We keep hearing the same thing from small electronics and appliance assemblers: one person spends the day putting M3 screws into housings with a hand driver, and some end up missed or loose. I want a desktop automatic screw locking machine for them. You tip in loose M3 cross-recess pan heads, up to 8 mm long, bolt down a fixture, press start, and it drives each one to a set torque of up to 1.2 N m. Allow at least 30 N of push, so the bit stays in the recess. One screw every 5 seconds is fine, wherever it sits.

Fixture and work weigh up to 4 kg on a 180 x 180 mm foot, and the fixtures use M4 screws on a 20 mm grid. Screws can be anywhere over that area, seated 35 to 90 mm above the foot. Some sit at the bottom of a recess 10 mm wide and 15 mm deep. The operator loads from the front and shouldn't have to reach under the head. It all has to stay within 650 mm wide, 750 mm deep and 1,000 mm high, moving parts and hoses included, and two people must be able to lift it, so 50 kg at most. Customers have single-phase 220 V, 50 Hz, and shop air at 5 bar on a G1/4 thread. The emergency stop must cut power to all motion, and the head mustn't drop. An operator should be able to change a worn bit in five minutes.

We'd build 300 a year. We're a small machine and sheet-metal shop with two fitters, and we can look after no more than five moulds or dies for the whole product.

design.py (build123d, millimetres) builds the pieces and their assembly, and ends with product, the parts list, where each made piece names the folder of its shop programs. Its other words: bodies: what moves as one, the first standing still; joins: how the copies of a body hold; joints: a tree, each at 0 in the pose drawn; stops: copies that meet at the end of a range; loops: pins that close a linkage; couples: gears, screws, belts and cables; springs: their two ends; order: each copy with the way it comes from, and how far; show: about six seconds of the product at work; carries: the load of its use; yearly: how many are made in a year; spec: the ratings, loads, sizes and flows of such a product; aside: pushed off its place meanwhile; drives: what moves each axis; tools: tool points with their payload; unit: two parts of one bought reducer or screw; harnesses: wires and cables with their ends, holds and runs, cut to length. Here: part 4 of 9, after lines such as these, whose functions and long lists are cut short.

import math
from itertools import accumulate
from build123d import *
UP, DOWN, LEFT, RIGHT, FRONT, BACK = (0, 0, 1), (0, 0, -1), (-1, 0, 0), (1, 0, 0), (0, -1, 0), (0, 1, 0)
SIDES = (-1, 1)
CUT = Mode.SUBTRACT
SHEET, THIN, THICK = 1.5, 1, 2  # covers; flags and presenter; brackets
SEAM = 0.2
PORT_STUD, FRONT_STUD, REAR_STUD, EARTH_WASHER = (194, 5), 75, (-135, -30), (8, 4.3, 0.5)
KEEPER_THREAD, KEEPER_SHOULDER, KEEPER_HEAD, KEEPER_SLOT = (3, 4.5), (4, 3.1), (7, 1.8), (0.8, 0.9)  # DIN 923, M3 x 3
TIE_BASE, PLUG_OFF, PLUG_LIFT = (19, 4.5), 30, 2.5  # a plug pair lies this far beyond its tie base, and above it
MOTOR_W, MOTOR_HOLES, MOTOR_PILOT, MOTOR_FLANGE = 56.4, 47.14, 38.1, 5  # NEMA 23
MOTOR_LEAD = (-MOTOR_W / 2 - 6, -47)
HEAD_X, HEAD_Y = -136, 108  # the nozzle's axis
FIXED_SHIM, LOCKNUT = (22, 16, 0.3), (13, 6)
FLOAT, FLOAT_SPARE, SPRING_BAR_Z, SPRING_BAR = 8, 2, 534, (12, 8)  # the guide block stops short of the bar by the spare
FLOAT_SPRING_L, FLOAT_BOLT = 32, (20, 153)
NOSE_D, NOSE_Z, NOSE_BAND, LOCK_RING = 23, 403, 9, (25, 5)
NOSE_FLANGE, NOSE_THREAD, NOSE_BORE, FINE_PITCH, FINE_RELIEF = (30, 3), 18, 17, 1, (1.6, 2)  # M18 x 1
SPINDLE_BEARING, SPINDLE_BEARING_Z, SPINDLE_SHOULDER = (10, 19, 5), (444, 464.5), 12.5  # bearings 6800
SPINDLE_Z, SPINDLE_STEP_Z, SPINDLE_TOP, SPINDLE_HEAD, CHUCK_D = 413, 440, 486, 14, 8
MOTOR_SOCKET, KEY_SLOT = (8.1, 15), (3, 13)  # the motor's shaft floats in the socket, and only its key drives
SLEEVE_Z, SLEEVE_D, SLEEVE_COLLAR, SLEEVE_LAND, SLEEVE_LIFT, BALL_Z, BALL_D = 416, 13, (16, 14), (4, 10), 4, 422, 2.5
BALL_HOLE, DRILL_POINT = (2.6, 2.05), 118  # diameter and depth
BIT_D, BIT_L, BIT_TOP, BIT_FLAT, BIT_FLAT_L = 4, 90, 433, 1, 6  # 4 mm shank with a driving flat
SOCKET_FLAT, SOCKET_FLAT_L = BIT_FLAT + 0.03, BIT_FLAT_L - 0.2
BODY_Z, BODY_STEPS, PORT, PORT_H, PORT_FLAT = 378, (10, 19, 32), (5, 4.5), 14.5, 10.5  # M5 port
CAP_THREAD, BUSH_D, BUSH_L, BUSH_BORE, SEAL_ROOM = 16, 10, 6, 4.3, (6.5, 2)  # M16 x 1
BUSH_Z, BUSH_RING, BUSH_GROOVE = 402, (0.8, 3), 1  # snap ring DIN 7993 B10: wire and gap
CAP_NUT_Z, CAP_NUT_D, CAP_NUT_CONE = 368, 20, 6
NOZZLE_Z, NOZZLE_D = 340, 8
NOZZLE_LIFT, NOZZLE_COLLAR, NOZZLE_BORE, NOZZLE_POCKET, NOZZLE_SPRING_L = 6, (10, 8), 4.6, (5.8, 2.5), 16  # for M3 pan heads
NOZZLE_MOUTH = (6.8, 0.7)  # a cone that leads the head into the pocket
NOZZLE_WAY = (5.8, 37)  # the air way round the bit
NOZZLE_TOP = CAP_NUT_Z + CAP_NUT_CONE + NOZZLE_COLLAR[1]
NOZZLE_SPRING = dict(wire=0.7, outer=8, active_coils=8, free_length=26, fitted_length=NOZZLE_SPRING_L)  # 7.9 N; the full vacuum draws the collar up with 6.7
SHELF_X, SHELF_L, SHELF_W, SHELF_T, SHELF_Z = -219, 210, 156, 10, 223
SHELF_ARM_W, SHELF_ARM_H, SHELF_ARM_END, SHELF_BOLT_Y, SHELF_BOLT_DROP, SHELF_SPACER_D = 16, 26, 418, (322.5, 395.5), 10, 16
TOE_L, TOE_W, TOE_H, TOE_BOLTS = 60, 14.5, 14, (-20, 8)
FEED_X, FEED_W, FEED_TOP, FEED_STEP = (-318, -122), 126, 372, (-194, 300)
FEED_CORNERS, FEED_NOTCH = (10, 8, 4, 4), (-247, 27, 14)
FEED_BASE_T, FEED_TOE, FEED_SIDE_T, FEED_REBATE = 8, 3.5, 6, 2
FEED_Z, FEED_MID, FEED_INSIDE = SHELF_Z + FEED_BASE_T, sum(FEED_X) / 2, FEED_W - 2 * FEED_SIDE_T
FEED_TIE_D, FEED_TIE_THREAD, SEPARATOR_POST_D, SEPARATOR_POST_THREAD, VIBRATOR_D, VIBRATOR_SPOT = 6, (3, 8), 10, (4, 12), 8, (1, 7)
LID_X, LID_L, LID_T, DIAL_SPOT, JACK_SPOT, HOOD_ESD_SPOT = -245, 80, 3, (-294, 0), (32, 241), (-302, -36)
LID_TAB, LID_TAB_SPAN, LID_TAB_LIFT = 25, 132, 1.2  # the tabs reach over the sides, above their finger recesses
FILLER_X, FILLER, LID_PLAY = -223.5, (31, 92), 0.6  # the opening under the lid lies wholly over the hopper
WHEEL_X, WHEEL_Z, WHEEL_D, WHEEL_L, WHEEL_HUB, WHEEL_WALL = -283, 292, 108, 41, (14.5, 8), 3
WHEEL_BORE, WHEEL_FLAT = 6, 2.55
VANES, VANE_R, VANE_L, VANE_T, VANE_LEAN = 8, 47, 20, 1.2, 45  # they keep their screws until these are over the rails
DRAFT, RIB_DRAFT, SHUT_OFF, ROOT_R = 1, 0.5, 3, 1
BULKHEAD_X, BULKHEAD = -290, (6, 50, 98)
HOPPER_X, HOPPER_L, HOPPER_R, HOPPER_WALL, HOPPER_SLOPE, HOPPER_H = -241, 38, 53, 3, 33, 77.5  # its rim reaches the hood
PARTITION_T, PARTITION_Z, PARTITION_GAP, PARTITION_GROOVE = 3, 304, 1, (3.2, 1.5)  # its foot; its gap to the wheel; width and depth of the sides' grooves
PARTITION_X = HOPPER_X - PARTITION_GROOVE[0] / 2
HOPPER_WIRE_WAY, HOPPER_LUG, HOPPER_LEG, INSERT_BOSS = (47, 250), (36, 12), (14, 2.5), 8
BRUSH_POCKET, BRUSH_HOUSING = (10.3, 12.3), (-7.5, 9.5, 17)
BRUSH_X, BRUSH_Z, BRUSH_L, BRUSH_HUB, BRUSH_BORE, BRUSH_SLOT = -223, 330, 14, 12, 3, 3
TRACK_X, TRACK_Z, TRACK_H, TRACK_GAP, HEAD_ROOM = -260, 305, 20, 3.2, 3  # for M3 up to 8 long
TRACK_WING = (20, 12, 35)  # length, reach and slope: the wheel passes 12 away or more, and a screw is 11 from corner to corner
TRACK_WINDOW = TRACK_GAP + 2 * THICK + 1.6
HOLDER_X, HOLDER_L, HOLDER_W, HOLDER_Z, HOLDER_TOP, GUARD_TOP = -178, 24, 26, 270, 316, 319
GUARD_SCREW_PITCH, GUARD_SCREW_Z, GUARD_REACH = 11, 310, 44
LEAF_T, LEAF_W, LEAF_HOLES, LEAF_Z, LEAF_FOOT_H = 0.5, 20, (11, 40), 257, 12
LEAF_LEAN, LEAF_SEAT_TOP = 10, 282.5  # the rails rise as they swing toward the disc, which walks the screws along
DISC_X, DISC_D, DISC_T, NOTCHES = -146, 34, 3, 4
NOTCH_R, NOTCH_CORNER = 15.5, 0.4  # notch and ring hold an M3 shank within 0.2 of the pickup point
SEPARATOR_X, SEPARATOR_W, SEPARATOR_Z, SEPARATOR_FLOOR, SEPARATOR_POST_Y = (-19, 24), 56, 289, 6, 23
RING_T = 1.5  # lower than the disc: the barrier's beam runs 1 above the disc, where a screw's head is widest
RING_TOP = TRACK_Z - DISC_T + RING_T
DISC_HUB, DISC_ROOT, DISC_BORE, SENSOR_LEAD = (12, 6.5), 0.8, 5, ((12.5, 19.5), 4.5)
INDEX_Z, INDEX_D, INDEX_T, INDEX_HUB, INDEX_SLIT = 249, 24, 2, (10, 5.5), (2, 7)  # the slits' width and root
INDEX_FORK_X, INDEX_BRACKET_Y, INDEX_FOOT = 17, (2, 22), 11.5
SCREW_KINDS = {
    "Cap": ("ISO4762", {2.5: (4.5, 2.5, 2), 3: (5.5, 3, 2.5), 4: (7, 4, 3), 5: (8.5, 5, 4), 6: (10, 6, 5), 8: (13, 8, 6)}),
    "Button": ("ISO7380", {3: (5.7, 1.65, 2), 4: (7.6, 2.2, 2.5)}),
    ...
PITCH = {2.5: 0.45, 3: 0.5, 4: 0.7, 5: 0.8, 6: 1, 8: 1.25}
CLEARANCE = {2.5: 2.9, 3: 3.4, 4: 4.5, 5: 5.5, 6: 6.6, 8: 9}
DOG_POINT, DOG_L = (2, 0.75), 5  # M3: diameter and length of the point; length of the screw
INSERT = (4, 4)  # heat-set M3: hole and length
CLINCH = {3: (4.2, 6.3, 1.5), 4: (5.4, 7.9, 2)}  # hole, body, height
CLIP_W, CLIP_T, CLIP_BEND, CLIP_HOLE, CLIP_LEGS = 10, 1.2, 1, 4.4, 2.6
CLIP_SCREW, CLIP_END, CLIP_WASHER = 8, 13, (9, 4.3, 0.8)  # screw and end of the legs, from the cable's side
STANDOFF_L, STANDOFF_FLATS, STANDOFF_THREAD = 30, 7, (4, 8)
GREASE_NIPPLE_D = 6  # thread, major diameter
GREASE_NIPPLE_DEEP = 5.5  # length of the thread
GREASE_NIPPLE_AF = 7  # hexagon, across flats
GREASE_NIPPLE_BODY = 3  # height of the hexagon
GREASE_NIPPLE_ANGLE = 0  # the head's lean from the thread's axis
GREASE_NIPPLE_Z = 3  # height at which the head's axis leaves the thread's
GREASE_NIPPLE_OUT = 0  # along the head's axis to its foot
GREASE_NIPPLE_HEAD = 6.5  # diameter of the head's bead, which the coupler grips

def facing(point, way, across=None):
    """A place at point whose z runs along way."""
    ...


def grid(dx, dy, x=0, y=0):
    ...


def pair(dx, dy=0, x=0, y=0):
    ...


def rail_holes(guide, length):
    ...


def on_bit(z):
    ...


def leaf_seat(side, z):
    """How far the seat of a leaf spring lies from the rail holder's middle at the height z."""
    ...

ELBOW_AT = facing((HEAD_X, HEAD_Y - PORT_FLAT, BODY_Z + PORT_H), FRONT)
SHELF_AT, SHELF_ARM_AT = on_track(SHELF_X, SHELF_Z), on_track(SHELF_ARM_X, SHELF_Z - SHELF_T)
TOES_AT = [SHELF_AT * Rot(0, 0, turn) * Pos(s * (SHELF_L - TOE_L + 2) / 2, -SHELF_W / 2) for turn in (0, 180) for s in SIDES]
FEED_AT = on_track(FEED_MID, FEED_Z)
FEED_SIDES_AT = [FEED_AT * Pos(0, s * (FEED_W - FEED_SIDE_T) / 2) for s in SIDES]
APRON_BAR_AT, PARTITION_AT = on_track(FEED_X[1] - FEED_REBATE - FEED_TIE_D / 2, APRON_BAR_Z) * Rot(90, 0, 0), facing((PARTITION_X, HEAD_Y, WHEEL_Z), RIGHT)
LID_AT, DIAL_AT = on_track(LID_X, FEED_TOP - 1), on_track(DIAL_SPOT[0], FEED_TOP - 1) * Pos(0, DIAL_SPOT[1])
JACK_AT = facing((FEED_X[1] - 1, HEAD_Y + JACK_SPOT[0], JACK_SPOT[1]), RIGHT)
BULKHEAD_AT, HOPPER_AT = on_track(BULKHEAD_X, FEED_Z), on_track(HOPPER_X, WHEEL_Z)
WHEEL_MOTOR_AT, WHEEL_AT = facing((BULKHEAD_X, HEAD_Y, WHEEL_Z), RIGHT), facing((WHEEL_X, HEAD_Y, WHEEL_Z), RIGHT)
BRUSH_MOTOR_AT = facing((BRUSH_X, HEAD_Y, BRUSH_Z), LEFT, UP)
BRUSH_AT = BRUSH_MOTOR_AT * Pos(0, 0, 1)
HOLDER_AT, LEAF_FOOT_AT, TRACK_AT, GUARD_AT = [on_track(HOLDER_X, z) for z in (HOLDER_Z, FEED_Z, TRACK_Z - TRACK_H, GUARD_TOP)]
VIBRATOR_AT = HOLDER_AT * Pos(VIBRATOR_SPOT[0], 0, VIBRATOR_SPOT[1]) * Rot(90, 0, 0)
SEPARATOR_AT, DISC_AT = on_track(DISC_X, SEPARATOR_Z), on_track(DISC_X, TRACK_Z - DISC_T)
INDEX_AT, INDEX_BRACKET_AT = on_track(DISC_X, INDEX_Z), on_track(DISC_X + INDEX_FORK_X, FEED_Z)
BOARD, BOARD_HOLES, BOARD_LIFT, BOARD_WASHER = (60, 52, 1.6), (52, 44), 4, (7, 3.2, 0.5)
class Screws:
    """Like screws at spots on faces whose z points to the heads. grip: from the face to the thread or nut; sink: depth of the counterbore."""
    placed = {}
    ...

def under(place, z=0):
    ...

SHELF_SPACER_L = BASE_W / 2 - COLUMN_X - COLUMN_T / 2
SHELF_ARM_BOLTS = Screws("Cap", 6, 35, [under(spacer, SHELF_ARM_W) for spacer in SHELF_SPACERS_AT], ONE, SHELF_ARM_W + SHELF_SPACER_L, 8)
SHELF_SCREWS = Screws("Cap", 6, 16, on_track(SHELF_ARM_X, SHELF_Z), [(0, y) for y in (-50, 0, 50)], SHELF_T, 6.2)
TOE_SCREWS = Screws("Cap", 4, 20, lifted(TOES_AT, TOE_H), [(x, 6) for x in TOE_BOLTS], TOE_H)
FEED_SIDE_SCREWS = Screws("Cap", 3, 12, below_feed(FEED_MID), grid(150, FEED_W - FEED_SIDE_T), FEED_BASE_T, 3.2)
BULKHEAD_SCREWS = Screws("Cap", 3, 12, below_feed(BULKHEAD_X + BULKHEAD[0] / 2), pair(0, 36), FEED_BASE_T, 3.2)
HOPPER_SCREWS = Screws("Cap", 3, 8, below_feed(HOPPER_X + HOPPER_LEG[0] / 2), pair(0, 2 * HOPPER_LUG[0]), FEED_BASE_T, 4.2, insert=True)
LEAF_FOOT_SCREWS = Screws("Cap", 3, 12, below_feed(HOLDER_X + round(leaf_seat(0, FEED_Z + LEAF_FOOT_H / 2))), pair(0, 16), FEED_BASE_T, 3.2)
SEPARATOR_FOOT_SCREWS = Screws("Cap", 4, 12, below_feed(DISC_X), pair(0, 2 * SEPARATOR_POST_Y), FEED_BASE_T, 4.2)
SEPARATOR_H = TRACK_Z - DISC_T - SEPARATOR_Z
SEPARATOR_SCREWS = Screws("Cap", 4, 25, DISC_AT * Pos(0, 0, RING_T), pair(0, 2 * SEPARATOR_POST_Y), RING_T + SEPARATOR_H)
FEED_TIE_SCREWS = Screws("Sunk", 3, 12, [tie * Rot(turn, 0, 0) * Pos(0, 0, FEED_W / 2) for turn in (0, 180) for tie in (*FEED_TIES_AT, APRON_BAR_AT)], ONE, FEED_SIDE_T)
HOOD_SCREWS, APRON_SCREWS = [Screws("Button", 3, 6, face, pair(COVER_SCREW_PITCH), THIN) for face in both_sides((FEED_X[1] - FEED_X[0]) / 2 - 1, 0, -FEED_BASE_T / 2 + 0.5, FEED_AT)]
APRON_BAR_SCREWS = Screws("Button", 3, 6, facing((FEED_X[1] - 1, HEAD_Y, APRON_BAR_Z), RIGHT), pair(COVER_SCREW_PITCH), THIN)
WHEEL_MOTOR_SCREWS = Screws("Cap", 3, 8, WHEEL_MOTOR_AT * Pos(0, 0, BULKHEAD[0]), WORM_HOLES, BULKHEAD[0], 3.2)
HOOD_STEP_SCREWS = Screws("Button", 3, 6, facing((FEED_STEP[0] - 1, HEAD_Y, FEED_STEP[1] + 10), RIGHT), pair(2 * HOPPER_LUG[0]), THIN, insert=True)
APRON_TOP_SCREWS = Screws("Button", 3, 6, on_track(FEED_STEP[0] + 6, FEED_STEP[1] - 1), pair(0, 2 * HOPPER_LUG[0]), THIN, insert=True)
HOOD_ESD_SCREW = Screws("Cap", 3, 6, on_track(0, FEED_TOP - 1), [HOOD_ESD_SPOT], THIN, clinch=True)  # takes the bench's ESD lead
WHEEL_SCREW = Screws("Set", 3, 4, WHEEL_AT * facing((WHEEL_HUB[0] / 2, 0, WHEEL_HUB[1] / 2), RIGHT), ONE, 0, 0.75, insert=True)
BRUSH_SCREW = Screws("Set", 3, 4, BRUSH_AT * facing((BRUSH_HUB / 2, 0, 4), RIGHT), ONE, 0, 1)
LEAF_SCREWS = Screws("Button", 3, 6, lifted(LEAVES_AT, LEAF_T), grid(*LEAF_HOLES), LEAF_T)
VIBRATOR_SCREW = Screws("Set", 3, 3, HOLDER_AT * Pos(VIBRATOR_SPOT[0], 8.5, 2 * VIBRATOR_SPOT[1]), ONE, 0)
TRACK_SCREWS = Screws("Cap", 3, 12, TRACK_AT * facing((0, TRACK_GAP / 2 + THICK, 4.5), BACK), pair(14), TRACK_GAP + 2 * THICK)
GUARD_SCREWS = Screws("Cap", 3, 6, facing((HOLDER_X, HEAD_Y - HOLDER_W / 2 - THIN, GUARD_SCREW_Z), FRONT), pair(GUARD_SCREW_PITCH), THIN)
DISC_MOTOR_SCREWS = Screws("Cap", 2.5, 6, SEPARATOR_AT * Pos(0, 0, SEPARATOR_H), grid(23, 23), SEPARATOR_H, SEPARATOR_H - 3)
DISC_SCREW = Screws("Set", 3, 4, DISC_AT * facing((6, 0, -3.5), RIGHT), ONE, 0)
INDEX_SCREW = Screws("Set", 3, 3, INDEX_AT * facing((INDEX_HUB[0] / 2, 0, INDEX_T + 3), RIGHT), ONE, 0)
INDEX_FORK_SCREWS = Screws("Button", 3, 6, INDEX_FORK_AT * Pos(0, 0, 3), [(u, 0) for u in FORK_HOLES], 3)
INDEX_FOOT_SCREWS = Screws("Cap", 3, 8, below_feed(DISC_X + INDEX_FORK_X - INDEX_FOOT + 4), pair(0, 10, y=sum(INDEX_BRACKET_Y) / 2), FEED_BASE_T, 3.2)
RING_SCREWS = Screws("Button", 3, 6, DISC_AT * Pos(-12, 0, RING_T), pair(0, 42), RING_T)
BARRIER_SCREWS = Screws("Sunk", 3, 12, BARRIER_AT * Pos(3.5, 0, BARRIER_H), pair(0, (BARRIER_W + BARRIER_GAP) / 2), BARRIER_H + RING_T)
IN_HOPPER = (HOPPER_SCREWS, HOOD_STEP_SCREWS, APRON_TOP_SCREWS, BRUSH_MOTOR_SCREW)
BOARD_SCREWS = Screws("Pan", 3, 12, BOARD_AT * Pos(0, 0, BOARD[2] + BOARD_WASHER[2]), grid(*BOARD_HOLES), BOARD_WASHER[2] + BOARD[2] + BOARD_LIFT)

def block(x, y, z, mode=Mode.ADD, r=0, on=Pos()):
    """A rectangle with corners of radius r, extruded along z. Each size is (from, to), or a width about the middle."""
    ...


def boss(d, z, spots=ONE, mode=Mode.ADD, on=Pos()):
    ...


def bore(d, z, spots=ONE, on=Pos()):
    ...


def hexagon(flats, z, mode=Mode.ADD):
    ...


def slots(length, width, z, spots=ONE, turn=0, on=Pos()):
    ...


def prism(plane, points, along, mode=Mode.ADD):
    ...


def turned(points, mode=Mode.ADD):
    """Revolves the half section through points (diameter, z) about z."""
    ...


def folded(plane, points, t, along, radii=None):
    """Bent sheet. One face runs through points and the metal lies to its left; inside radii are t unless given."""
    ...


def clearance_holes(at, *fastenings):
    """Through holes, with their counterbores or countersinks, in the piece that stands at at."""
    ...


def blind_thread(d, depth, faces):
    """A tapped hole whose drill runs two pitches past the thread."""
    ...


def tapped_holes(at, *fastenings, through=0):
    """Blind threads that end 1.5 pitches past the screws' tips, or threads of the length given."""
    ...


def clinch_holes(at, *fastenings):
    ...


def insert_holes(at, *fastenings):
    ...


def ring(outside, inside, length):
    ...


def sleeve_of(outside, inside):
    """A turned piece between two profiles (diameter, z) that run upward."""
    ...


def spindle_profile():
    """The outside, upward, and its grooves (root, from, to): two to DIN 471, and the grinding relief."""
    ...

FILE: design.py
def make_spindle():
    """The gear motor's key drives it through the slot in its head; the D-shaped end of its socket drives the bit by the whole flat."""
    top, (outside, grooves), (socket, deep) = SPINDLE_TOP - SPINDLE_Z, spindle_profile(), MOTOR_SOCKET
    with BuildPart() as spindle:
        turned([(0, 0), *outside, (socket, top), (socket, top - deep), (0, top - deep - socket / 2 * math.tan(math.radians(20)))])
        for root, low, high in grooves:
            turned([(root, low), (SPINDLE_HEAD, low), (SPINDLE_HEAD, high), (root, high)], CUT)
        bore(BIT_D, (0, BIT_TOP - SOCKET_FLAT_L - SPINDLE_Z))
        with BuildSketch(Plane.XY.offset(BIT_TOP - SPINDLE_Z)):
            Circle(BIT_D / 2)
            split(bisect_by=Plane.YZ.offset(SOCKET_FLAT), keep=Keep.BOTTOM)
        extrude(amount=-SOCKET_FLAT_L, mode=CUT)
        slots(2 * KEY_SLOT[1], KEY_SLOT[0], (0, SPINDLE_HEAD), [(0, top)], 90, facing((0, 0, 0), RIGHT))
        seat = facing((BALL_HOLE[1] - CHUCK_D / 2, 0, BALL_Z - SPINDLE_Z), RIGHT)
        bore(BALL_HOLE[0], (-BALL_HOLE[1], 0), on=seat)
        with Locations(seat):  # only the drill's point breaks into the socket, and its rim keeps the ball when the bit is out
            Cone(BALL_HOLE[0] / 2, 0, BALL_HOLE[0] / 2 / math.tan(math.radians(DRILL_POINT / 2)), align=(Align.CENTER, Align.CENTER, Align.MIN), mode=CUT)
    return spindle.part


def chuck_sleeve_profiles():
    length, (low, high), room = SPINDLE_BEARING_Z[0] - 1 - SLEEVE_LIFT - SLEEVE_Z, SLEEVE_LAND, SPINDLE_BEARING[0] + 0.2
    collar, ledge = SLEEVE_COLLAR
    return ([(SLEEVE_D - 0.6, 0), (SLEEVE_D, 0.3), (SLEEVE_D, ledge), (collar - 0.4, ledge), (collar, ledge + 0.2), (collar, length)],
            [(room, 0), (room, low - 1), (CHUCK_D, low + 1), (CHUCK_D, high), (room, high), (room, length)])


def make_chuck_sleeve():
    """Its land holds the ball in the bit's groove; a finger in the nose's window lifts it by its collar, and the bit pulls out downward."""
    return sleeve_of(*chuck_sleeve_profiles())


def make_lock_ring():
    """Knurled; locks the vacuum body at the depth that sets the bit's tip in the nozzle."""
    with BuildPart() as lock:
        boss(LOCK_RING[0], (0, LOCK_RING[1]))
        chamfer(lock.edges().filter_by(GeomType.CIRCLE), 0.5)
        bore(NOSE_THREAD, (0, LOCK_RING[1]))
    return lock.part


def vacuum_body_profiles():
    (low, high, top), (under_thread, relief) = BODY_STEPS, FINE_RELIEF
    stop, seat, bush = NOZZLE_TOP + NOZZLE_LIFT - BODY_Z, NOZZLE_TOP + NOZZLE_SPRING_L - BODY_Z, BUSH_Z - BODY_Z
    seal, spring, way = bush - SEAL_ROOM[1], NOZZLE_SPRING["outer"] + 0.5, NOZZLE_BORE

    def stud(d, tip, shoulder, s):
        return [(d - under_thread, tip), (d, tip + s * under_thread / 2), (d, shoulder - s * relief), (d - under_thread, shoulder - s * relief), (d - under_thread, shoulder), (NOSE_D, shoulder)]

    return (stud(CAP_THREAD, 0, low, 1) + stud(NOSE_THREAD, top, high, -1)[::-1],
            [(NOZZLE_COLLAR[0], 0), (NOZZLE_COLLAR[0], stop), (spring, stop), (spring, seat), (way, seat), (way, seal), (SEAL_ROOM[0], seal), (SEAL_ROOM[0], bush), (BUSH_D, bush), (BUSH_D, top)])


def bush_ring_groove():
    """Root, from and to."""
    middle = BUSH_Z + BUSH_L + BUSH_RING[0] / 2 - BODY_Z
    return BUSH_D + BUSH_RING[0], middle - BUSH_GROOVE / 2, middle + BUSH_GROOVE / 2


def make_vacuum_body():
    port, (root, low, high) = on_bit(BODY_Z).inverse() * ELBOW_AT, bush_ring_groove()
    with BuildPart() as body:
        add(sleeve_of(*vacuum_body_profiles()))
        bore(root, (low, high))
        block(NOSE_D, (-NOSE_D, -PORT_FLAT), BODY_STEPS[:2], CUT)
        bore(PORT[0], (-PORT[1], 0), on=port)
        bore(PORT[0] - PITCH[PORT[0]], (-PORT_FLAT, 0), on=port)
    return body.part


def guide_bush_profiles():
    return [(BUSH_D - 0.4, 0), (BUSH_D + 0.06, 0.6), (BUSH_D + 0.06, BUSH_L)], [(BUSH_BORE, 0), (BUSH_BORE, BUSH_L - 1), (BUSH_BORE + 2, BUSH_L)]


def make_guide_bush():
    """Keeps the seal in, and catches the bit when it is pushed aside; running true, the bit clears it."""
    return sleeve_of(*guide_bush_profiles())


def nozzle_profiles():
    top, (collar, length), (way, deep) = NOZZLE_TOP - NOZZLE_Z, NOZZLE_COLLAR, NOZZLE_WAY
    point = (way - NOZZLE_BORE) / 2 * math.tan(math.radians(20))
    return ([(NOZZLE_D - 0.4, 0), (NOZZLE_D - 0.05, 0.2), (NOZZLE_D - 0.05, top - length), (collar - 0.05, top - length), (collar - 0.05, top)],
            [(NOZZLE_MOUTH[0], 0), (NOZZLE_POCKET[0], NOZZLE_MOUTH[1]), NOZZLE_POCKET, (NOZZLE_BORE, NOZZLE_POCKET[1] + 0.3), (NOZZLE_BORE, top - deep - point), (way, top - deep), (way, top)])


def make_nozzle():
    return sleeve_of(*nozzle_profiles())


def cap_nut_profiles():
    top, mouth, core = BODY_Z + BODY_STEPS[0] - CAP_NUT_Z, NOZZLE_D + 0.1, CAP_THREAD - FINE_PITCH
    run_out = top - BODY_STEPS[0] - 1.5 * FINE_PITCH
    return ([(NOZZLE_D + 3, 0), (CAP_NUT_D, CAP_NUT_CONE - 1), (CAP_NUT_D, top)],
            [(mouth, 0), (mouth, CAP_NUT_CONE), (core, CAP_NUT_CONE), (core, run_out), (CAP_THREAD, run_out), (CAP_THREAD, top)])


def make_cap_nut():
    return sleeve_of(*cap_nut_profiles())


# ---- Shelf
def make_shelf_arm():
    with BuildPart() as arm:
        block(SHELF_ARM_W, (-SHELF_W / 2, SHELF_ARM_END - HEAD_Y), (-SHELF_ARM_H, 0))
        clearance_holes(SHELF_ARM_AT, SHELF_ARM_BOLTS)
        tapped_holes(SHELF_ARM_AT, SHELF_SCREWS)
    return arm.part


def make_shelf_spacer():
    return ring(SHELF_SPACER_D, CLEARANCE[6], SHELF_SPACER_L)


def make_shelf():
    with BuildPart() as shelf:
        block(SHELF_L, SHELF_W, (-SHELF_T, 0), r=2)
        clearance_holes(SHELF_AT, SHELF_SCREWS)
        tapped_holes(SHELF_AT, TOE_SCREWS, through=SHELF_T)
    return shelf.part


def make_shelf_clamp():
    """Stands on its heel, and presses the edge of the presenter's base down with its lip."""
    edge = (SHELF_W - FEED_W) / 2 - FEED_TOE - 1
    with BuildPart() as clamp:
        block(TOE_L, (0, TOE_W), (0, TOE_H), r=2)
        block(TOE_L, (edge, TOE_W), (0, FEED_BASE_T), CUT)
        block(TOE_L, (2.5, TOE_W), (0, 0.5), CUT)
        clearance_holes(TOES_AT[0], TOE_SCREWS)
    return clamp.part


# ---- Presenter
FEED_HALF, FEED_H = (FEED_X[1] - FEED_X[0]) / 2, FEED_TOP - FEED_Z
STEP_X, STEP_H = FEED_STEP[0] - FEED_MID, FEED_STEP[1] - FEED_Z

def make_presenter_base():
    with BuildPart() as base:
        block(2 * (FEED_HALF - 1 - THIN), FEED_W + 2 * FEED_TOE, (-FEED_BASE_T, 0))
        clearance_holes(FEED_AT, FEED_SIDE_SCREWS, BULKHEAD_SCREWS, HOPPER_SCREWS, LEAF_FOOT_SCREWS, SEPARATOR_FOOT_SCREWS, INDEX_FOOT_SCREWS)
        tapped_holes(FEED_AT, HOOD_SCREWS, APRON_SCREWS)
    return base.part


def presenter_side(side):
    """The hood and the apron lie in a rebate round its inner edge, and the hopper's partition stands in a groove."""
    at, (rear, brow, throat, nose), inner = FEED_SIDES_AT[side > 0], FEED_CORNERS, side * FEED_SIDE_T / 2
    rebate, (groove, deep) = tuple(sorted((inner, inner - side * FEED_REBATE))), PARTITION_GROOVE
    foot = facing((PARTITION_X - FEED_MID, -inner, PARTITION_Z - FEED_Z), FRONT)

    def outline(less, *throat):
        half, step, low, high = FEED_HALF - less, STEP_X - less, STEP_H - less, FEED_H - less
        return [(-half, 0), (half, 0), (half, low, nose - less), (step, low, *throat), (step, high, brow - less), (-half, high, rear - less)]

    with BuildPart() as panel:
        prism(Plane.XZ, outline(FEED_REBATE), rebate)
        bore(7, rebate, [(STEP_X + 0.4, STEP_H + 0.4)], Rot(90, 0, 0))  # corner relief
        prism(Plane.XZ, outline(0, throat), (-inner, inner - side * FEED_REBATE))
        block(FEED_NOTCH[1], 2 * FEED_NOTCH[2], (-2, 0), CUT, 3, facing((FEED_NOTCH[0] - FEED_MID, side * FEED_SIDE_T / 2, FEED_H), (0, side, 0)))  # finger recess at the lid
        block(groove, (0, FEED_H), (-deep, deep), CUT, on=foot)
        slots(2 * groove, groove, (-deep, deep), [(0, groove / 2)], on=foot)  # gives the groove a flat end
        clearance_holes(at, FEED_TIE_SCREWS)
        tapped_holes(at, FEED_SIDE_SCREWS)
        if side > 0:
            tapped_holes(at, BOARD_SCREWS, through=FEED_SIDE_T)
    return panel.part


def make_presenter_front_side():
    return presenter_side(-1)


def make_presenter_rear_side():
    return presenter_side(1)


def make_presenter_hood():
    with BuildPart() as hood:
        folded(Plane.XZ, [(STEP_X - 1, STEP_H - 2), (STEP_X - 1, FEED_H - 1), (1 - FEED_HALF, FEED_H - 1), (1 - FEED_HALF, 0.5 - FEED_BASE_T)],
               THIN, FEED_INSIDE + 2 * (FEED_REBATE - SEAM), [FEED_CORNERS[1] - 2, FEED_CORNERS[0] - 2])
        block(*FILLER, (-THIN, 0), CUT, 4, FEED_AT.inverse() * LID_AT * Pos(FILLER_X - LID_X, 0))
        block((STEP_X - 2, STEP_X), TRACK_WINDOW, (0, HOLDER_TOP + 2 - FEED_Z), CUT)
        bore(7.2, (-THIN, 0), on=FEED_AT.inverse() * DIAL_AT)
        clearance_holes(FEED_AT, HOOD_SCREWS, HOOD_STEP_SCREWS)
        clinch_holes(FEED_AT, HOOD_ESD_SCREW)
    return hood.part


def make_presenter_apron():
    with BuildPart() as apron:
        folded(Plane.XZ, [(FEED_HALF - 1, 0.5 - FEED_BASE_T), (FEED_HALF - 1, STEP_H - 1), (STEP_X - 1 + SEAM, STEP_H - 1)], THIN, FEED_INSIDE + 2 * (FEED_REBATE - SEAM), [FEED_CORNERS[3] - 2])
        block((STEP_X - 1, FEED_HALF), SEPARATOR_W + 1, (SEPARATOR_Z - 0.5 - FEED_Z, STEP_H), CUT)
        bore(8.2, (-THIN, 0), on=FEED_AT.inverse() * JACK_AT)
        clearance_holes(FEED_AT, APRON_SCREWS, APRON_BAR_SCREWS, APRON_TOP_SCREWS)
    return apron.part


def make_hopper_lid():
    half, edge, tip, (left, right) = LID_L / 2, FEED_INSIDE / 2 - 1, LID_TAB_SPAN / 2, [FEED_NOTCH[0] - LID_X + s * LID_TAB / 2 for s in SIDES]
    rear = [(half, edge, 4), (right, edge, 4.5), (right, tip, 4), (left, tip, 4), (left, edge, 4.5), (-half, edge, 4)]
    with BuildPart() as lid:
        prism(Plane.XY, rear + [(x, -y, r) for x, y, r in reversed(rear)], (0, LID_T))
        for s in SIDES:
            block(LID_L, (s * edge, s * tip), (0, LID_TAB_LIFT), CUT)
        block(FILLER[0] - LID_PLAY, FILLER[1] - LID_PLAY, (-3, 0), r=4, on=Pos(FILLER_X - LID_X, 0))
    return lid.part


def make_presenter_tie():
    with BuildPart() as tie:
        boss(FEED_TIE_D, FEED_INSIDE)
        blind_thread(*FEED_TIE_THREAD, [Pos(0, 0, FEED_INSIDE / 2), under(Pos(), FEED_INSIDE / 2)])
    return tie.part


def make_apron_bar():
    """Ties the sides together, and takes the apron's screws."""
    with BuildPart() as bar:
        block(FEED_TIE_D, FEED_TIE_D, FEED_INSIDE)
        blind_thread(*FEED_TIE_THREAD, [Pos(0, 0, FEED_INSIDE / 2), under(Pos(), FEED_INSIDE / 2)])
        tapped_holes(APRON_BAR_AT, APRON_BAR_SCREWS, through=FEED_TIE_D)
    return bar.part


def make_hopper_partition():
    """Closes the hopper's end round the scoop wheel, from side to side and up to the hood, which keeps it down."""
    width, top = FEED_INSIDE + 2 * (PARTITION_GROOVE[1] - SEAM), FEED_TOP - FEED_REBATE
    with BuildPart() as partition:
        block(width, (PARTITION_Z - WHEEL_Z, top - WHEEL_Z), PARTITION_T)
        bore(WHEEL_D + 2 * PARTITION_GAP, PARTITION_T)
    return partition.part


def make_bulkhead():
    with BuildPart() as plate:
        block((0, BULKHEAD[0]), BULKHEAD[1], (0, BULKHEAD[2]))
        bore(8, (0, BULKHEAD[0]), on=BULKHEAD_AT.inverse() * WHEEL_MOTOR_AT)
        clearance_holes(BULKHEAD_AT, WHEEL_MOTOR_SCREWS)
        tapped_holes(BULKHEAD_AT, BULKHEAD_SCREWS)
    return plate.part


def make_scoop_wheel(inserts=(WHEEL_SCREW,)):
    """A drum, open to the hopper, whose vanes lift screws and drop them on the rails."""
    (hub, hub_l), inside, floor = WHEEL_HUB, WHEEL_D - 2 * WHEEL_WALL, WHEEL_HUB[1] + WHEEL_WALL
    with BuildPart() as wheel:
        with BuildSketch(Plane.XY.offset(WHEEL_L)):
            Circle(WHEEL_D / 2)
        extrude(amount=hub_l - WHEEL_L, taper=DRAFT)
        fillet(wheel.edges().sort_by(Axis.Z)[0], WHEEL_WALL)
        with BuildSketch(Plane.XY.offset(hub_l)):
            Circle(hub / 2)
        extrude(amount=-hub_l, taper=RIB_DRAFT)
        fillet(wheel.edges().filter_by_position(Axis.Z, hub_l - 0.01, hub_l + 0.01).sort_by(SortBy.LENGTH)[0], ROOT_R)
        with BuildSketch(Plane.XY.offset(WHEEL_L)) as room:
            Circle(inside / 2)
            with PolarLocations(VANE_R, VANES, start_angle=20):
                SlotOverall(VANE_L, VANE_T, rotation=-VANE_LEAN, mode=CUT)
            fillet([corner for corner in room.vertices() if math.hypot(corner.X, corner.Y) > inside / 2 - 1 and abs(corner.Y) > 1], VANE_T)
        extrude(amount=floor - WHEEL_L, taper=RIB_DRAFT, mode=CUT)
        fillet(wheel.edges().filter_by_position(Axis.Z, floor - 0.01, floor + 0.01), ROOT_R)
        with BuildSketch() as seat:
            Circle(WHEEL_BORE / 2)
            split(bisect_by=Plane.YZ.offset(WHEEL_FLAT), keep=Keep.BOTTOM)
            fillet(seat.vertices().group_by(Axis.X)[-1], ROOT_R)
        extrude(amount=floor, taper=-RIB_DRAFT, mode=CUT)
        insert_holes(WHEEL_AT, *inserts)
    return wheel.part


def trough(wall=0, above=0):
    """The hopper's bowl, or the room that a wall leaves in it."""
    sections = []
    for x in (0, HOPPER_L - wall):
        rise, narrower, fall = [x * math.tan(math.radians(angle)) for angle in (HOPPER_SLOPE, DRAFT, SHUT_OFF)]
        radius = HOPPER_R - wall - narrower
        with BuildSketch(Plane.YZ.offset(x)) as section:
            with Locations((0, rise)):
                Circle(radius)
                split(bisect_by=Plane.XZ.offset(-rise))
                Rectangle(2 * radius, HOPPER_H + above - rise - fall, align=(Align.CENTER, Align.MIN))
        sections.append(section.sketch.wire())
    bowl = Solid.make_loft(sections, ruled=True)
    return bowl.fillet(HOPPER_WALL - wall + ROOT_R, bowl.faces().sort_by(Axis.X)[-1].edges().sort_by(Axis.Z)[:-1])


def brush_pocket():
    """The brush motor lies on its floor."""
    with BuildSketch() as pocket:
        with Locations((0.15, 0)):
            RectangleRounded(*BRUSH_POCKET, ROOT_R)
    return pocket.sketch


def make_hopper(inserts=IN_HOPPER):
    """A trough on two legs that slopes into the scoop wheel; its end wall holds the brush motor, the hood and the apron."""
    (lug_y, lug_w), (leg_l, leg_t), (low, high, wide) = HOPPER_LUG, HOPPER_LEG, BRUSH_HOUSING
    floor, ledge, hood = FEED_Z - WHEEL_Z, FEED_STEP[1] - FEED_REBATE - WHEEL_Z, FEED_STEP[0] - FEED_REBATE - HOPPER_X - HOPPER_L
    motor, reach = Plane(HOPPER_AT.inverse() * BRUSH_MOTOR_AT), HOPPER_X + HOPPER_L - BRUSH_X
    with BuildPart() as hopper:
        with BuildSketch(Plane.YZ) as leg:
            with Locations((lug_y - lug_w / 2 - leg_t, floor)):
                Rectangle(leg_t, -floor, align=Align.MIN)
                Rectangle(leg_t + lug_w, INSERT[1], align=Align.MIN)
            fillet(leg.vertices().sort_by_distance((lug_y - lug_w / 2, floor + INSERT[1], 0))[0], leg_t / 2)
        extrude(amount=leg_l, taper=RIB_DRAFT)
        with BuildSketch(Plane.YZ.offset(HOPPER_L)):
            with Locations((lug_y, ledge - INSERT[1] / 2)):
                RectangleRounded(lug_w, INSERT[1], 1)
        extrude(amount=hood + 13, taper=RIB_DRAFT)
        with BuildSketch(Plane.YZ.offset(HOPPER_L)):
            with Locations((lug_y, HOOD_STEP_SCREWS.faces[0].position.Z - WHEEL_Z)):
                Circle(INSERT_BOSS / 2)
        extrude(amount=hood, taper=DRAFT)
        mirror(about=Plane.XZ)
        add(trough())
        add(trough(HOPPER_WALL, 1), mode=CUT)
        with BuildSketch(motor):
            with Locations(((low + high) / 2, 0)):
                RectangleRounded(high - low, wide, 2)
        extrude(amount=HOPPER_WALL - reach, taper=-RIB_DRAFT)
        ends = [face for face in hopper.faces().filter_by(Plane.YZ) if HOPPER_L - HOPPER_WALL - 1 < face.center().X < HOPPER_L + 1]
        fillet([edge for face in ends for root in face.inner_wires() for edge in root.edges()], ROOT_R)
        hips = hopper.edges().filter_by_position(Axis.X, 1, leg_l + 1).filter_by(lambda edge: abs(abs(edge.center().Y) - lug_y + lug_w / 2) < leg_t + 1)
        fillet(hips.sort_by(Axis.Z)[-6:], ROOT_R)
        extrude(motor * brush_pocket(), amount=-reach, taper=-RIB_DRAFT, mode=CUT)
        block(TRACK_WINDOW, (TRACK_Z - TRACK_H - 1 - WHEEL_Z, HOLDER_TOP + 2 - WHEEL_Z), (HOPPER_L - HOPPER_WALL, HOPPER_L), CUT, ROOT_R, Plane.YZ.location)
        insert_holes(HOPPER_AT, *inserts)
    return hopper.part


def make_brush_hub():
    with BuildPart() as hub:
        boss(BRUSH_HUB, (0, BRUSH_L))
        bore(BRUSH_BORE, (0, BRUSH_L))
        block((-BRUSH_HUB / 2, BRUSH_SLOT - BRUSH_HUB / 2), BRUSH_SLOT, (0, BRUSH_L), CUT)
        tapped_holes(BRUSH_AT, BRUSH_SCREW, through=BRUSH_HUB / 2)
    return hub.part


def feed_rail(side):
    """Screws hang by their heads between the two rails; the wing catches what the wheel drops."""
    start, end = TRACK_X - HOLDER_X, DISC_X - DISC_D / 2 - 0.3 - HOLDER_X
    face, knee, (wing_l, wing, slope) = side * TRACK_GAP / 2, TRACK_H + 2.5, TRACK_WING
    with BuildPart() as rail:
        block((start, end), (face, face + side * THICK), (0, TRACK_H))
        folded(Plane.YZ, [(face + side * wing, knee + wing * math.tan(math.radians(slope))), (face, knee), (face, 0)][::side], THICK, (start, start + wing_l))
        clearance_holes(TRACK_AT, TRACK_SCREWS)
    return rail.part


def make_front_feed_rail():
    return feed_rail(-1)


def make_rear_feed_rail():
    return feed_rail(1)


def make_rail_spacer():
    with BuildPart() as spacer:
        block(HOLDER_L, TRACK_GAP, (0, 9))
        clearance_holes(TRACK_AT, TRACK_SCREWS)
    return spacer.part


def make_rail_holder():
    """Stands on two leaf springs, and carries the rails, the head guard and the vibrator."""
    cheek = HOLDER_W / 2 - TRACK_GAP / 2 - THICK
    half, knee, top = HOLDER_L / 2, LEAF_SEAT_TOP - HOLDER_Z, HOLDER_TOP - HOLDER_Z
    with BuildPart() as holder:
        prism(Plane.XZ, [(leaf_seat(-1, HOLDER_Z), 0), (leaf_seat(1, HOLDER_Z), 0), (half, knee, 8), (half, top), (-half, top), (-half, knee)], HOLDER_W)
        block(HOLDER_L, (cheek - HOLDER_W / 2, HOLDER_W / 2), (TRACK_Z - TRACK_H - 1 - HOLDER_Z, top), CUT)
        bore(VIBRATOR_D, HOLDER_W, on=HOLDER_AT.inverse() * VIBRATOR_AT)
        tapped_holes(HOLDER_AT, LEAF_SCREWS)
        tapped_holes(HOLDER_AT, TRACK_SCREWS, GUARD_SCREWS, through=cheek)
        tapped_holes(HOLDER_AT, VIBRATOR_SCREW, through=VIBRATOR_SPOT[1])
    return holder.part


def make_leaf_foot():
    with BuildPart() as foot:
        prism(Plane.XZ, [(leaf_seat(s, FEED_Z + z), z) for s, z in ((-1, 0), (1, 0), (1, LEAF_FOOT_H), (-1, LEAF_FOOT_H))], HOLDER_W)
        tapped_holes(LEAF_FOOT_AT, LEAF_SCREWS)
        tapped_holes(LEAF_FOOT_AT, LEAF_FOOT_SCREWS, through=LEAF_FOOT_H)
    return foot.part


def make_leaf_spring():
    with BuildPart() as leaf:
        block(LEAF_W, LEAF_HOLES[1] + 10, (0, LEAF_T), r=1)
        bore(CLEARANCE[3], (0, LEAF_T), grid(*LEAF_HOLES))
    return leaf.part


def make_head_guard():
    """Its blade runs just above the heads; slots set its height."""
    front, edge = -HOLDER_W / 2 - THIN, TRACK_Z + HEAD_ROOM - GUARD_TOP
    with BuildPart() as guard:
        folded(Plane.YZ, [(THIN / 2, edge), (THIN / 2, 0), (front, 0), (front, FEED_STEP[1] + 2 - GUARD_TOP)], THIN, HOLDER_L)
        prism(Plane.XZ, [(0, edge), (0, edge + 8), (-GUARD_REACH, edge + 8), (-GUARD_REACH, edge + 1), (4 - GUARD_REACH, edge)], THIN)
        slots(7, CLEARANCE[3], (-THIN, 0), pair(GUARD_SCREW_PITCH), 90, facing((0, front, GUARD_SCREW_Z - GUARD_TOP), FRONT))
    return guard.part


def make_separator_post():
    with BuildPart() as post:
        boss(SEPARATOR_POST_D, (0, SEPARATOR_Z - FEED_Z))
        blind_thread(*SEPARATOR_POST_THREAD, [Pos(0, 0, SEPARATOR_Z - FEED_Z), under(Pos())])
    return post.part


def make_separator_block():
    with BuildPart() as housing:
        block(SEPARATOR_X, SEPARATOR_W, (0, SEPARATOR_H))
        bore(DISC_D + 0.4, (SEPARATOR_FLOOR, SEPARATOR_H))
        bore(22.1, (0, SEPARATOR_FLOOR))  # NEMA 11
        block((2 * SEPARATOR_X[0], 1 - DISC_D / 2), TRACK_WINDOW, (0, SEPARATOR_H), CUT, 2.2)
        bore(SENSOR_LEAD[1], (0, SEPARATOR_H), [SENSOR_LEAD[0]])
        bore(3, (0, SEPARATOR_X[1]), on=facing((0, 0, SEPARATOR_H - 3.5), RIGHT))  # the key's way to the disc's set screw
        clearance_holes(SEPARATOR_AT, SEPARATOR_SCREWS, DISC_MOTOR_SCREWS)
        tapped_holes(SEPARATOR_AT, RING_SCREWS, BARRIER_SCREWS)
    return housing.part


def make_separator_ring():
    """Keeps each screw in its notch on the way round, by its shank."""
    with BuildPart() as plate:
        block(SEPARATOR_X, SEPARATOR_W, (0, RING_T), r=1)
        bore(DISC_D + 0.4, (0, RING_T))
        block((SEPARATOR_X[0], 0), TRACK_WINDOW, (0, RING_T), CUT)
        bore(SENSOR_LEAD[1], (0, RING_T), [SENSOR_LEAD[0]])
        clearance_holes(DISC_AT, RING_SCREWS, BARRIER_SCREWS, SEPARATOR_SCREWS)
    return plate.part


def make_separator_disc():
    """A notch takes one screw from the rails, and the rim holds back the rest."""
    with BuildPart() as disc:
        turned([(DISC_BORE, -DISC_HUB[1]), (DISC_HUB[0], -DISC_HUB[1]), (DISC_HUB[0], 0, DISC_ROOT), (DISC_D, 0), (DISC_D, DISC_T), (DISC_BORE, DISC_T)])
        with BuildSketch():
            with PolarLocations(NOTCH_R + 3, NOTCHES):
                SlotCenterToCenter(6, TRACK_GAP)
        extrude(amount=DISC_T, mode=CUT)
        fillet(disc.edges().filter_by(Axis.Z).filter_by(lambda edge: math.hypot(edge.center().X, edge.center().Y) > DISC_D / 2 - 0.1), NOTCH_CORNER)
        tapped_holes(DISC_AT, DISC_SCREW, through=6)
    return disc.part


def make_index_wheel():
    """Sits on the flat of the disc motor's rear shaft, with a slit under each notch of the disc."""
    (hub, hub_l), (wide, root) = INDEX_HUB, INDEX_SLIT
    with BuildPart() as wheel:
        turned([(DISC_BORE, 0), (INDEX_D, 0), (INDEX_D, INDEX_T), (hub, INDEX_T), (hub, INDEX_T + hub_l), (DISC_BORE, INDEX_T + hub_l)])
        with BuildSketch():
            with PolarLocations(INDEX_D / 2, NOTCHES):
                SlotOverall(INDEX_D - 2 * root, wide)
        extrude(amount=INDEX_T, mode=CUT)
        tapped_holes(INDEX_AT, INDEX_SCREW, through=hub / 2)
    return wheel.part


def make_index_bracket():
    with BuildPart() as bracket:
        folded(Plane.XZ, [(-INDEX_FOOT, 0), (THICK, 0), (THICK, INDEX_Z + INDEX_T / 2 + 5 - FEED_Z)], THICK, tuple(-y for y in INDEX_BRACKET_Y))
        tapped_holes(INDEX_BRACKET_AT, INDEX_FORK_SCREWS, INDEX_FOOT_SCREWS, through=THICK)
    return bracket.part


def make_presenter_board():
    with BuildPart() as board:
        block(BOARD[0], BOARD[1], (0, BOARD[2]), r=2)
        bore(3.2, (0, BOARD[2]), grid(*BOARD_HOLES))
    return board.part


# ---- Standard parts
def make_screw(kind, d, length):
    head, high, key = SCREW_KINDS[kind][1][d]
    tip = [(0, -length), (0.77 * d, -length), (d, 0.12 * d - length)]
    if kind == "Dog":
        tip = [(0, -length), (DOG_POINT[0], -length), (DOG_POINT[0], DOG_POINT[1] - length), (d, DOG_POINT[1] - length)]
    crown = {"Cap": [(d, 0), (head, 0), (head, 0.9 * high), (0.9 * head, high), (0, high)],
             "Button": [(d, 0), (head, 0), (head, 0.2 * high), (0.8 * head, 0.65 * high), (0.5 * head, high), (0, high)],
             "Pan": [(d, 0), (head, 0), (head, high, 0.55 * high), (0, high)],
             "Sunk": [(d, -high), (head, 0), (0, 0)]}.get(kind, [(d, 0), (0, 0)])
    top = crown[-1][1]
    with BuildPart() as screw:
        turned(tip + crown)
        if kind == "Pan":
            block(key, 0.22 * d, (top - 0.5 * d, top), CUT)
            block(0.22 * d, key, (top - 0.5 * d, top), CUT)
        else:
            hexagon(key, (top - 0.55 * key, top), CUT)
    return screw.part


def screws_of(kind, d, length):
    return copies(make_screw(kind, d, length), Screws.placed[f"{kind} screw M{d}x{length}"])


def copies(piece, places):
    return [place * piece for place in places]


def revolved(points):
    with BuildPart() as part:
        turned(points)
    return part.part


def make_clinch_nut(d):
    hole, body, high = CLINCH[d]
    return revolved([(d, -0.9), (hole, -0.9), (hole, 0), (body, 0), (body, high), (d, high)])


def make_nut(d, flats, high):
    with BuildPart() as nut:
        hexagon(flats, (0, high))
        bore(d, (0, high))
    return nut.part


def make_idler_nut():
    with BuildPart() as nut:
        add(make_nut(5, 8, 3.5))
        turned([(5, 3.5), (7.8, 3.5), (7.8, 5, 0.8), (5, 5)])
    return nut.part


def make_locknut():
    """Its set screw presses a brass pad on the thread."""
    flats, high = LOCKNUT
    set_screw = facing((0, -flats / 2, high - 2), FRONT)
    with BuildPart() as nut:
        add(make_nut(8, flats, high))
        bore(3, (-0.3, 0), on=set_screw)
        bore(1.5, (-1.3, 0), on=set_screw)
    return nut.part


def make_stud(d, length):
    return revolved([(0, 0), (d, 0), (d, length - 0.12 * d), (0.77 * d, length), (0, length)])


def make_lock_washer():
    outside, inside, t = EARTH_WASHER
    with BuildPart() as washer:
        with BuildSketch():
            Circle(outside / 2)
            Circle(inside / 2, mode=CUT)
            with PolarLocations(outside / 2, 8):
                Rectangle(1.6, 1.2, mode=CUT)
        extrude(amount=t)
    return washer.part


def make_grease_nipple_nipple():
    lean = math.radians(GREASE_NIPPLE_ANGLE)
    along = (math.sin(lean), 0, math.cos(lean))
    with BuildPart() as nipple:
        Cylinder(GREASE_NIPPLE_D / 2, GREASE_NIPPLE_DEEP, align=(Align.CENTER, Align.CENTER, Align.MAX))
        chamfer(nipple.edges().group_by(Axis.Z)[0], 0.6)
        with BuildSketch():
            RegularPolygon(GREASE_NIPPLE_AF / 2, 6, major_radius=False, rotation=30)  # a flat faces +x
        extrude(amount=GREASE_NIPPLE_BODY)
        with BuildSketch(Plane(origin=(0, 0, GREASE_NIPPLE_Z), x_dir=(along[2], 0, -along[0]), z_dir=(0, -1, 0))):  # half the head
            f = GREASE_NIPPLE_OUT
            Polygon((0, 0), (3, 0), (3, f), (2.45, f + 1.4), (2.45, f + 2.8), (GREASE_NIPPLE_HEAD / 2, f + 3.8), (GREASE_NIPPLE_HEAD / 2, f + 4.9), (1.6, f + 7.5), (0, f + 7.5), align=None)
        revolve(axis=Axis((0, 0, GREASE_NIPPLE_Z), along))
        with Locations(Plane(origin=(0, 0, GREASE_NIPPLE_Z), x_dir=(along[2], 0, -along[0]), z_dir=along).offset(GREASE_NIPPLE_OUT + 7.5)):
            Cylinder(1, 1, mode=Mode.SUBTRACT)
            with Locations((0, 0, -0.9)):
                Sphere(0.9)  # the ball that closes it
        with Locations((0, 0, -GREASE_NIPPLE_DEEP)):
            Cylinder(1.25, GREASE_NIPPLE_DEEP + GREASE_NIPPLE_Z, align=(Align.CENTER, Align.CENTER, Align.MIN), mode=Mode.SUBTRACT)
    return nipple.part


def make_circlip(groove, t, back, lug, eye, gap):
    inner, across = groove / 2, (gap + lug[0]) / 2
    reach = inner + lug[1]
    with BuildPart() as clip:
        with BuildSketch() as flat:
            with Locations((0, 0.2 * back)):
                Circle(inner + 0.8 * back)
            with Locations(*pair(2 * across, y=-0.6 * inner)):
                Rectangle(lug[0], reach, align=(Align.CENTER, Align.MAX))
            Circle(reach, mode=Mode.INTERSECT)
            Circle(inner, mode=CUT)
            Rectangle(gap, 2 * reach, align=(Align.CENTER, Align.MAX), mode=CUT)
            fillet(flat.vertices(), 0.15 * back)
            with Locations(*pair(2 * across, y=-math.sqrt((reach - eye) ** 2 - across ** 2))):
                Circle(eye / 2, mode=CUT)
        extrude(amount=-t)
    return clip.part


def make_bush_ring():
    gap = math.degrees(2 * math.asin(BUSH_RING[1] / BUSH_D))
    with BuildPart() as clip:
        Torus(BUSH_D / 2, BUSH_RING[0] / 2, major_angle=360 - gap, rotation=(0, 0, gap / 2))
    return clip.part


def make_outer_ring(inner, outside, width, face=1.5):
    """A ball bearing's outer ring with its shields."""
    recess = outside - 2 * face
    return revolved([(inner + 0.1, 0.3), (recess, 0.3), (recess, 0), (outside, 0), (outside, width), (recess, width), (recess, width - 0.3), (inner + 0.1, width - 0.3)])


def make_stud_rubber(d, high, stud, length):
    return revolved([(0, -length), (stud, -length), (stud, 0), (d, 0), (d, high, d / 10), (0, high)])


def make_pin(d, length):
    return revolved([(0, 0), (0.85 * d, 0), (d, 0.15 * d), (d, length - 0.15 * d), (0.85 * d, length), (0, length)])


def make_o_ring():
    with BuildPart() as seal:
        Torus(2.65, 0.75)
    return seal.part


def make_grommet(hole, inside, lip, thick):
    """The sheet lies in its groove, below z = 0."""
    flange = [(inside, thick, 0.2 * thick), (lip, thick, 0.4 * thick), (lip, 0, 0.4 * thick), (hole, 0)]
    return revolved([*flange, *[(d, -SHEET - z, *r) for d, z, *r in reversed(flange)]])


def make_sleeve_grommet():
    hole, length = SENSOR_LEAD[1], RING_TOP - SEPARATOR_Z
    return revolved([(hole - 1.5, -1, 0.5), (hole + 2.5, -1), (hole + 2.5, 0), (hole + 0.4, 0), (hole + 0.4, length - 1), (hole - 0.3, length), (hole - 1.5, length)])


def make_tie_base():
    with BuildPart() as base:
        block(TIE_BASE[0], TIE_BASE[0], (0, 1.5), r=2)
        block(9, 12, (0, TIE_BASE[1]))
        block(5, 12, (1.5, 3.2), CUT)
    return base.part


def make_tie_mount():
    with BuildPart() as mount:
        block(8, (-28, 4), (0, 2), r=2)
        block(8, (-22, -10), (0, 4))
        block(5, (-24, -8), (1.4, 2.8), CUT)
        bore(3.2, (0, 2))
    return mount.part


def make_p_clip(d):
    loop, bend, lower, upper = (d + CLIP_T) / 2, CLIP_BEND + CLIP_T / 2, CLIP_T / 2, CLIP_LEGS - CLIP_T / 2  # to the middle of the band
    axis, end = d / 2 + CLIP_T, d / 2 + CLIP_END
    fall = math.degrees(math.asin((axis - upper - bend) / (loop + bend)))
    knee = (loop + bend) * math.cos(math.radians(fall))
    with BuildPart() as clip:
        with BuildLine(Plane.XZ) as path:
            Line((end, lower), (0, lower))
            CenterArc((0, axis), loop, -90, -270 - fall)
            CenterArc((knee, upper + bend), bend, 180 - fall, 90 + fall)
            Line((knee, upper), (end, upper))
        with BuildSketch(Plane(facing((end, 0, lower), LEFT))):
            Rectangle(CLIP_W, CLIP_T)
        sweep(path=path.line)
        bore(CLIP_HOLE, (0, CLIP_LEGS), [(d / 2 + CLIP_SCREW, 0)])
        fillet(clip.edges().filter_by(Axis.Z).group_by(Axis.X)[-1], 0.4 * CLIP_W)
    return clip.part


def make_standoff():
    d, length = STANDOFF_THREAD
    with BuildPart() as standoff:
        boss(1.18 * STANDOFF_FLATS, (0, STANDOFF_L))
        chamfer(standoff.edges().filter_by(GeomType.CIRCLE), 0.08 * STANDOFF_FLATS)
        with BuildSketch():
            RegularPolygon(STANDOFF_FLATS / 2, 6, major_radius=False, rotation=30)
        extrude(amount=STANDOFF_L, mode=Mode.INTERSECT)
        bore(d, (STANDOFF_L - length, STANDOFF_L))
        boss(d - 1.3 * PITCH[d], (-1.5 * PITCH[d], 0))
        boss(d, (-length, -1.5 * PITCH[d]))
        chamfer(standoff.edges().group_by(Axis.Z)[0], 0.6 * PITCH[d])
    return standoff.part


def make_guide_bolt():
    length = FLOAT_SPRING_L + SPRING_BAR[1]
    with BuildPart() as bolt:
        turned([(0, -8), (4, -8), (4, 0), (5, 0), (5, length), (9, length), (9, length + 4), (0, length + 4)])
        hexagon(2.5, (length + 1.5, length + 4), CUT)
    return bolt.part


def make_keeper():
    (d, length), (shoulder, high), (head, t), (wide, deep) = KEEPER_THREAD, KEEPER_SHOULDER, KEEPER_HEAD, KEEPER_SLOT
    with BuildPart() as screw:
        turned([(0, -length), (d, -length), (d, 0), (shoulder, 0), (shoulder, high), (head, high), (head, high + t, 0.5), (0, high + t)])
        block(head, wide, (high + t - deep, high + t), CUT)
    return screw.part


def make_ball():
    with BuildPart() as ball:
        Sphere(BALL_D / 2)
    return ball.part


# ---- Bought drive parts
def rail_section(guide, play):
    w, n, h = guide["w"] / 2 + play, 0.42 * guide["w"] + play, guide["h"]
    half = [(w, -play), (w, 0.45 * h), (n, 0.58 * h), (n, 0.68 * h), (w, 0.8 * h), (w, h + play)]
    return half + [(-y, z) for y, z in reversed(half)]


def make_rail(guide, length):
    with BuildPart() as rail:
        prism(Plane.YZ, rail_section(guide, 0), length)
        bore(3.5, (0, guide["h"]), rail_holes(guide, length))
        bore(6, (guide["h"] - guide["sink"], guide["h"]), rail_holes(guide, length))
    return rail.part


def make_guide_block(guide):
    oil_way = facing((guide["long"] / 2, 0, (guide["h"] + guide["top"]) / 2), RIGHT)
    with BuildPart() as runner:
        block(0.73 * guide["long"], guide["wide"], (guide["gap"], guide["top"]))
        block(guide["long"], guide["wide"] - 1, (guide["gap"], guide["top"] - 0.5))  # end caps with wipers
        prism(Plane.YZ, rail_section(guide, 0.04), guide["long"], CUT)
        bore(3, (guide["top"] - guide["deep"], guide["top"]), grid(*guide["holes"]))
        boss(4, (0, guide["nipple"]), on=oil_way) if guide["nipple"] else bore(2, (-3, 0), on=oil_way)
    return runner.part


def chamfered_square(width, corner):
    a, b = width / 2, width / 2 - corner
    return [(a, -b), (a, b), (b, a), (-b, a), (-a, b), (-a, -b), (-b, -a), (b, -a)]

def make_stepper(length):
    """NEMA 23, with the encoder and any brake behind the stator; the cables leave at -y."""
    with BuildPart() as motor:
        prism(Plane.XY, chamfered_square(MOTOR_W, 3), (-MOTOR_FLANGE, 0))
        prism(Plane.XY, chamfered_square(MOTOR_W, 15.5), (-56, 0))
        prism(Plane.XY, chamfered_square(MOTOR_W - 2, 14), (-length, 0))
        block(22, (MOTOR_LEAD[0], 0), 14, on=Pos(0, 0, MOTOR_LEAD[1]))
        boss(MOTOR_PILOT, (0, 1.6))
        bore(8.06, (-30, 1.6))
        bore(5.1, (-MOTOR_FLANGE, 0), grid(MOTOR_HOLES, MOTOR_HOLES))
    return motor.part


def make_d_shaft(d, inside, length, flat):
    with BuildPart() as shaft:
        boss(d, (-inside, length))
        block((d / 2 - 0.5, d), d, (length - flat, length), CUT)
    return shaft.part
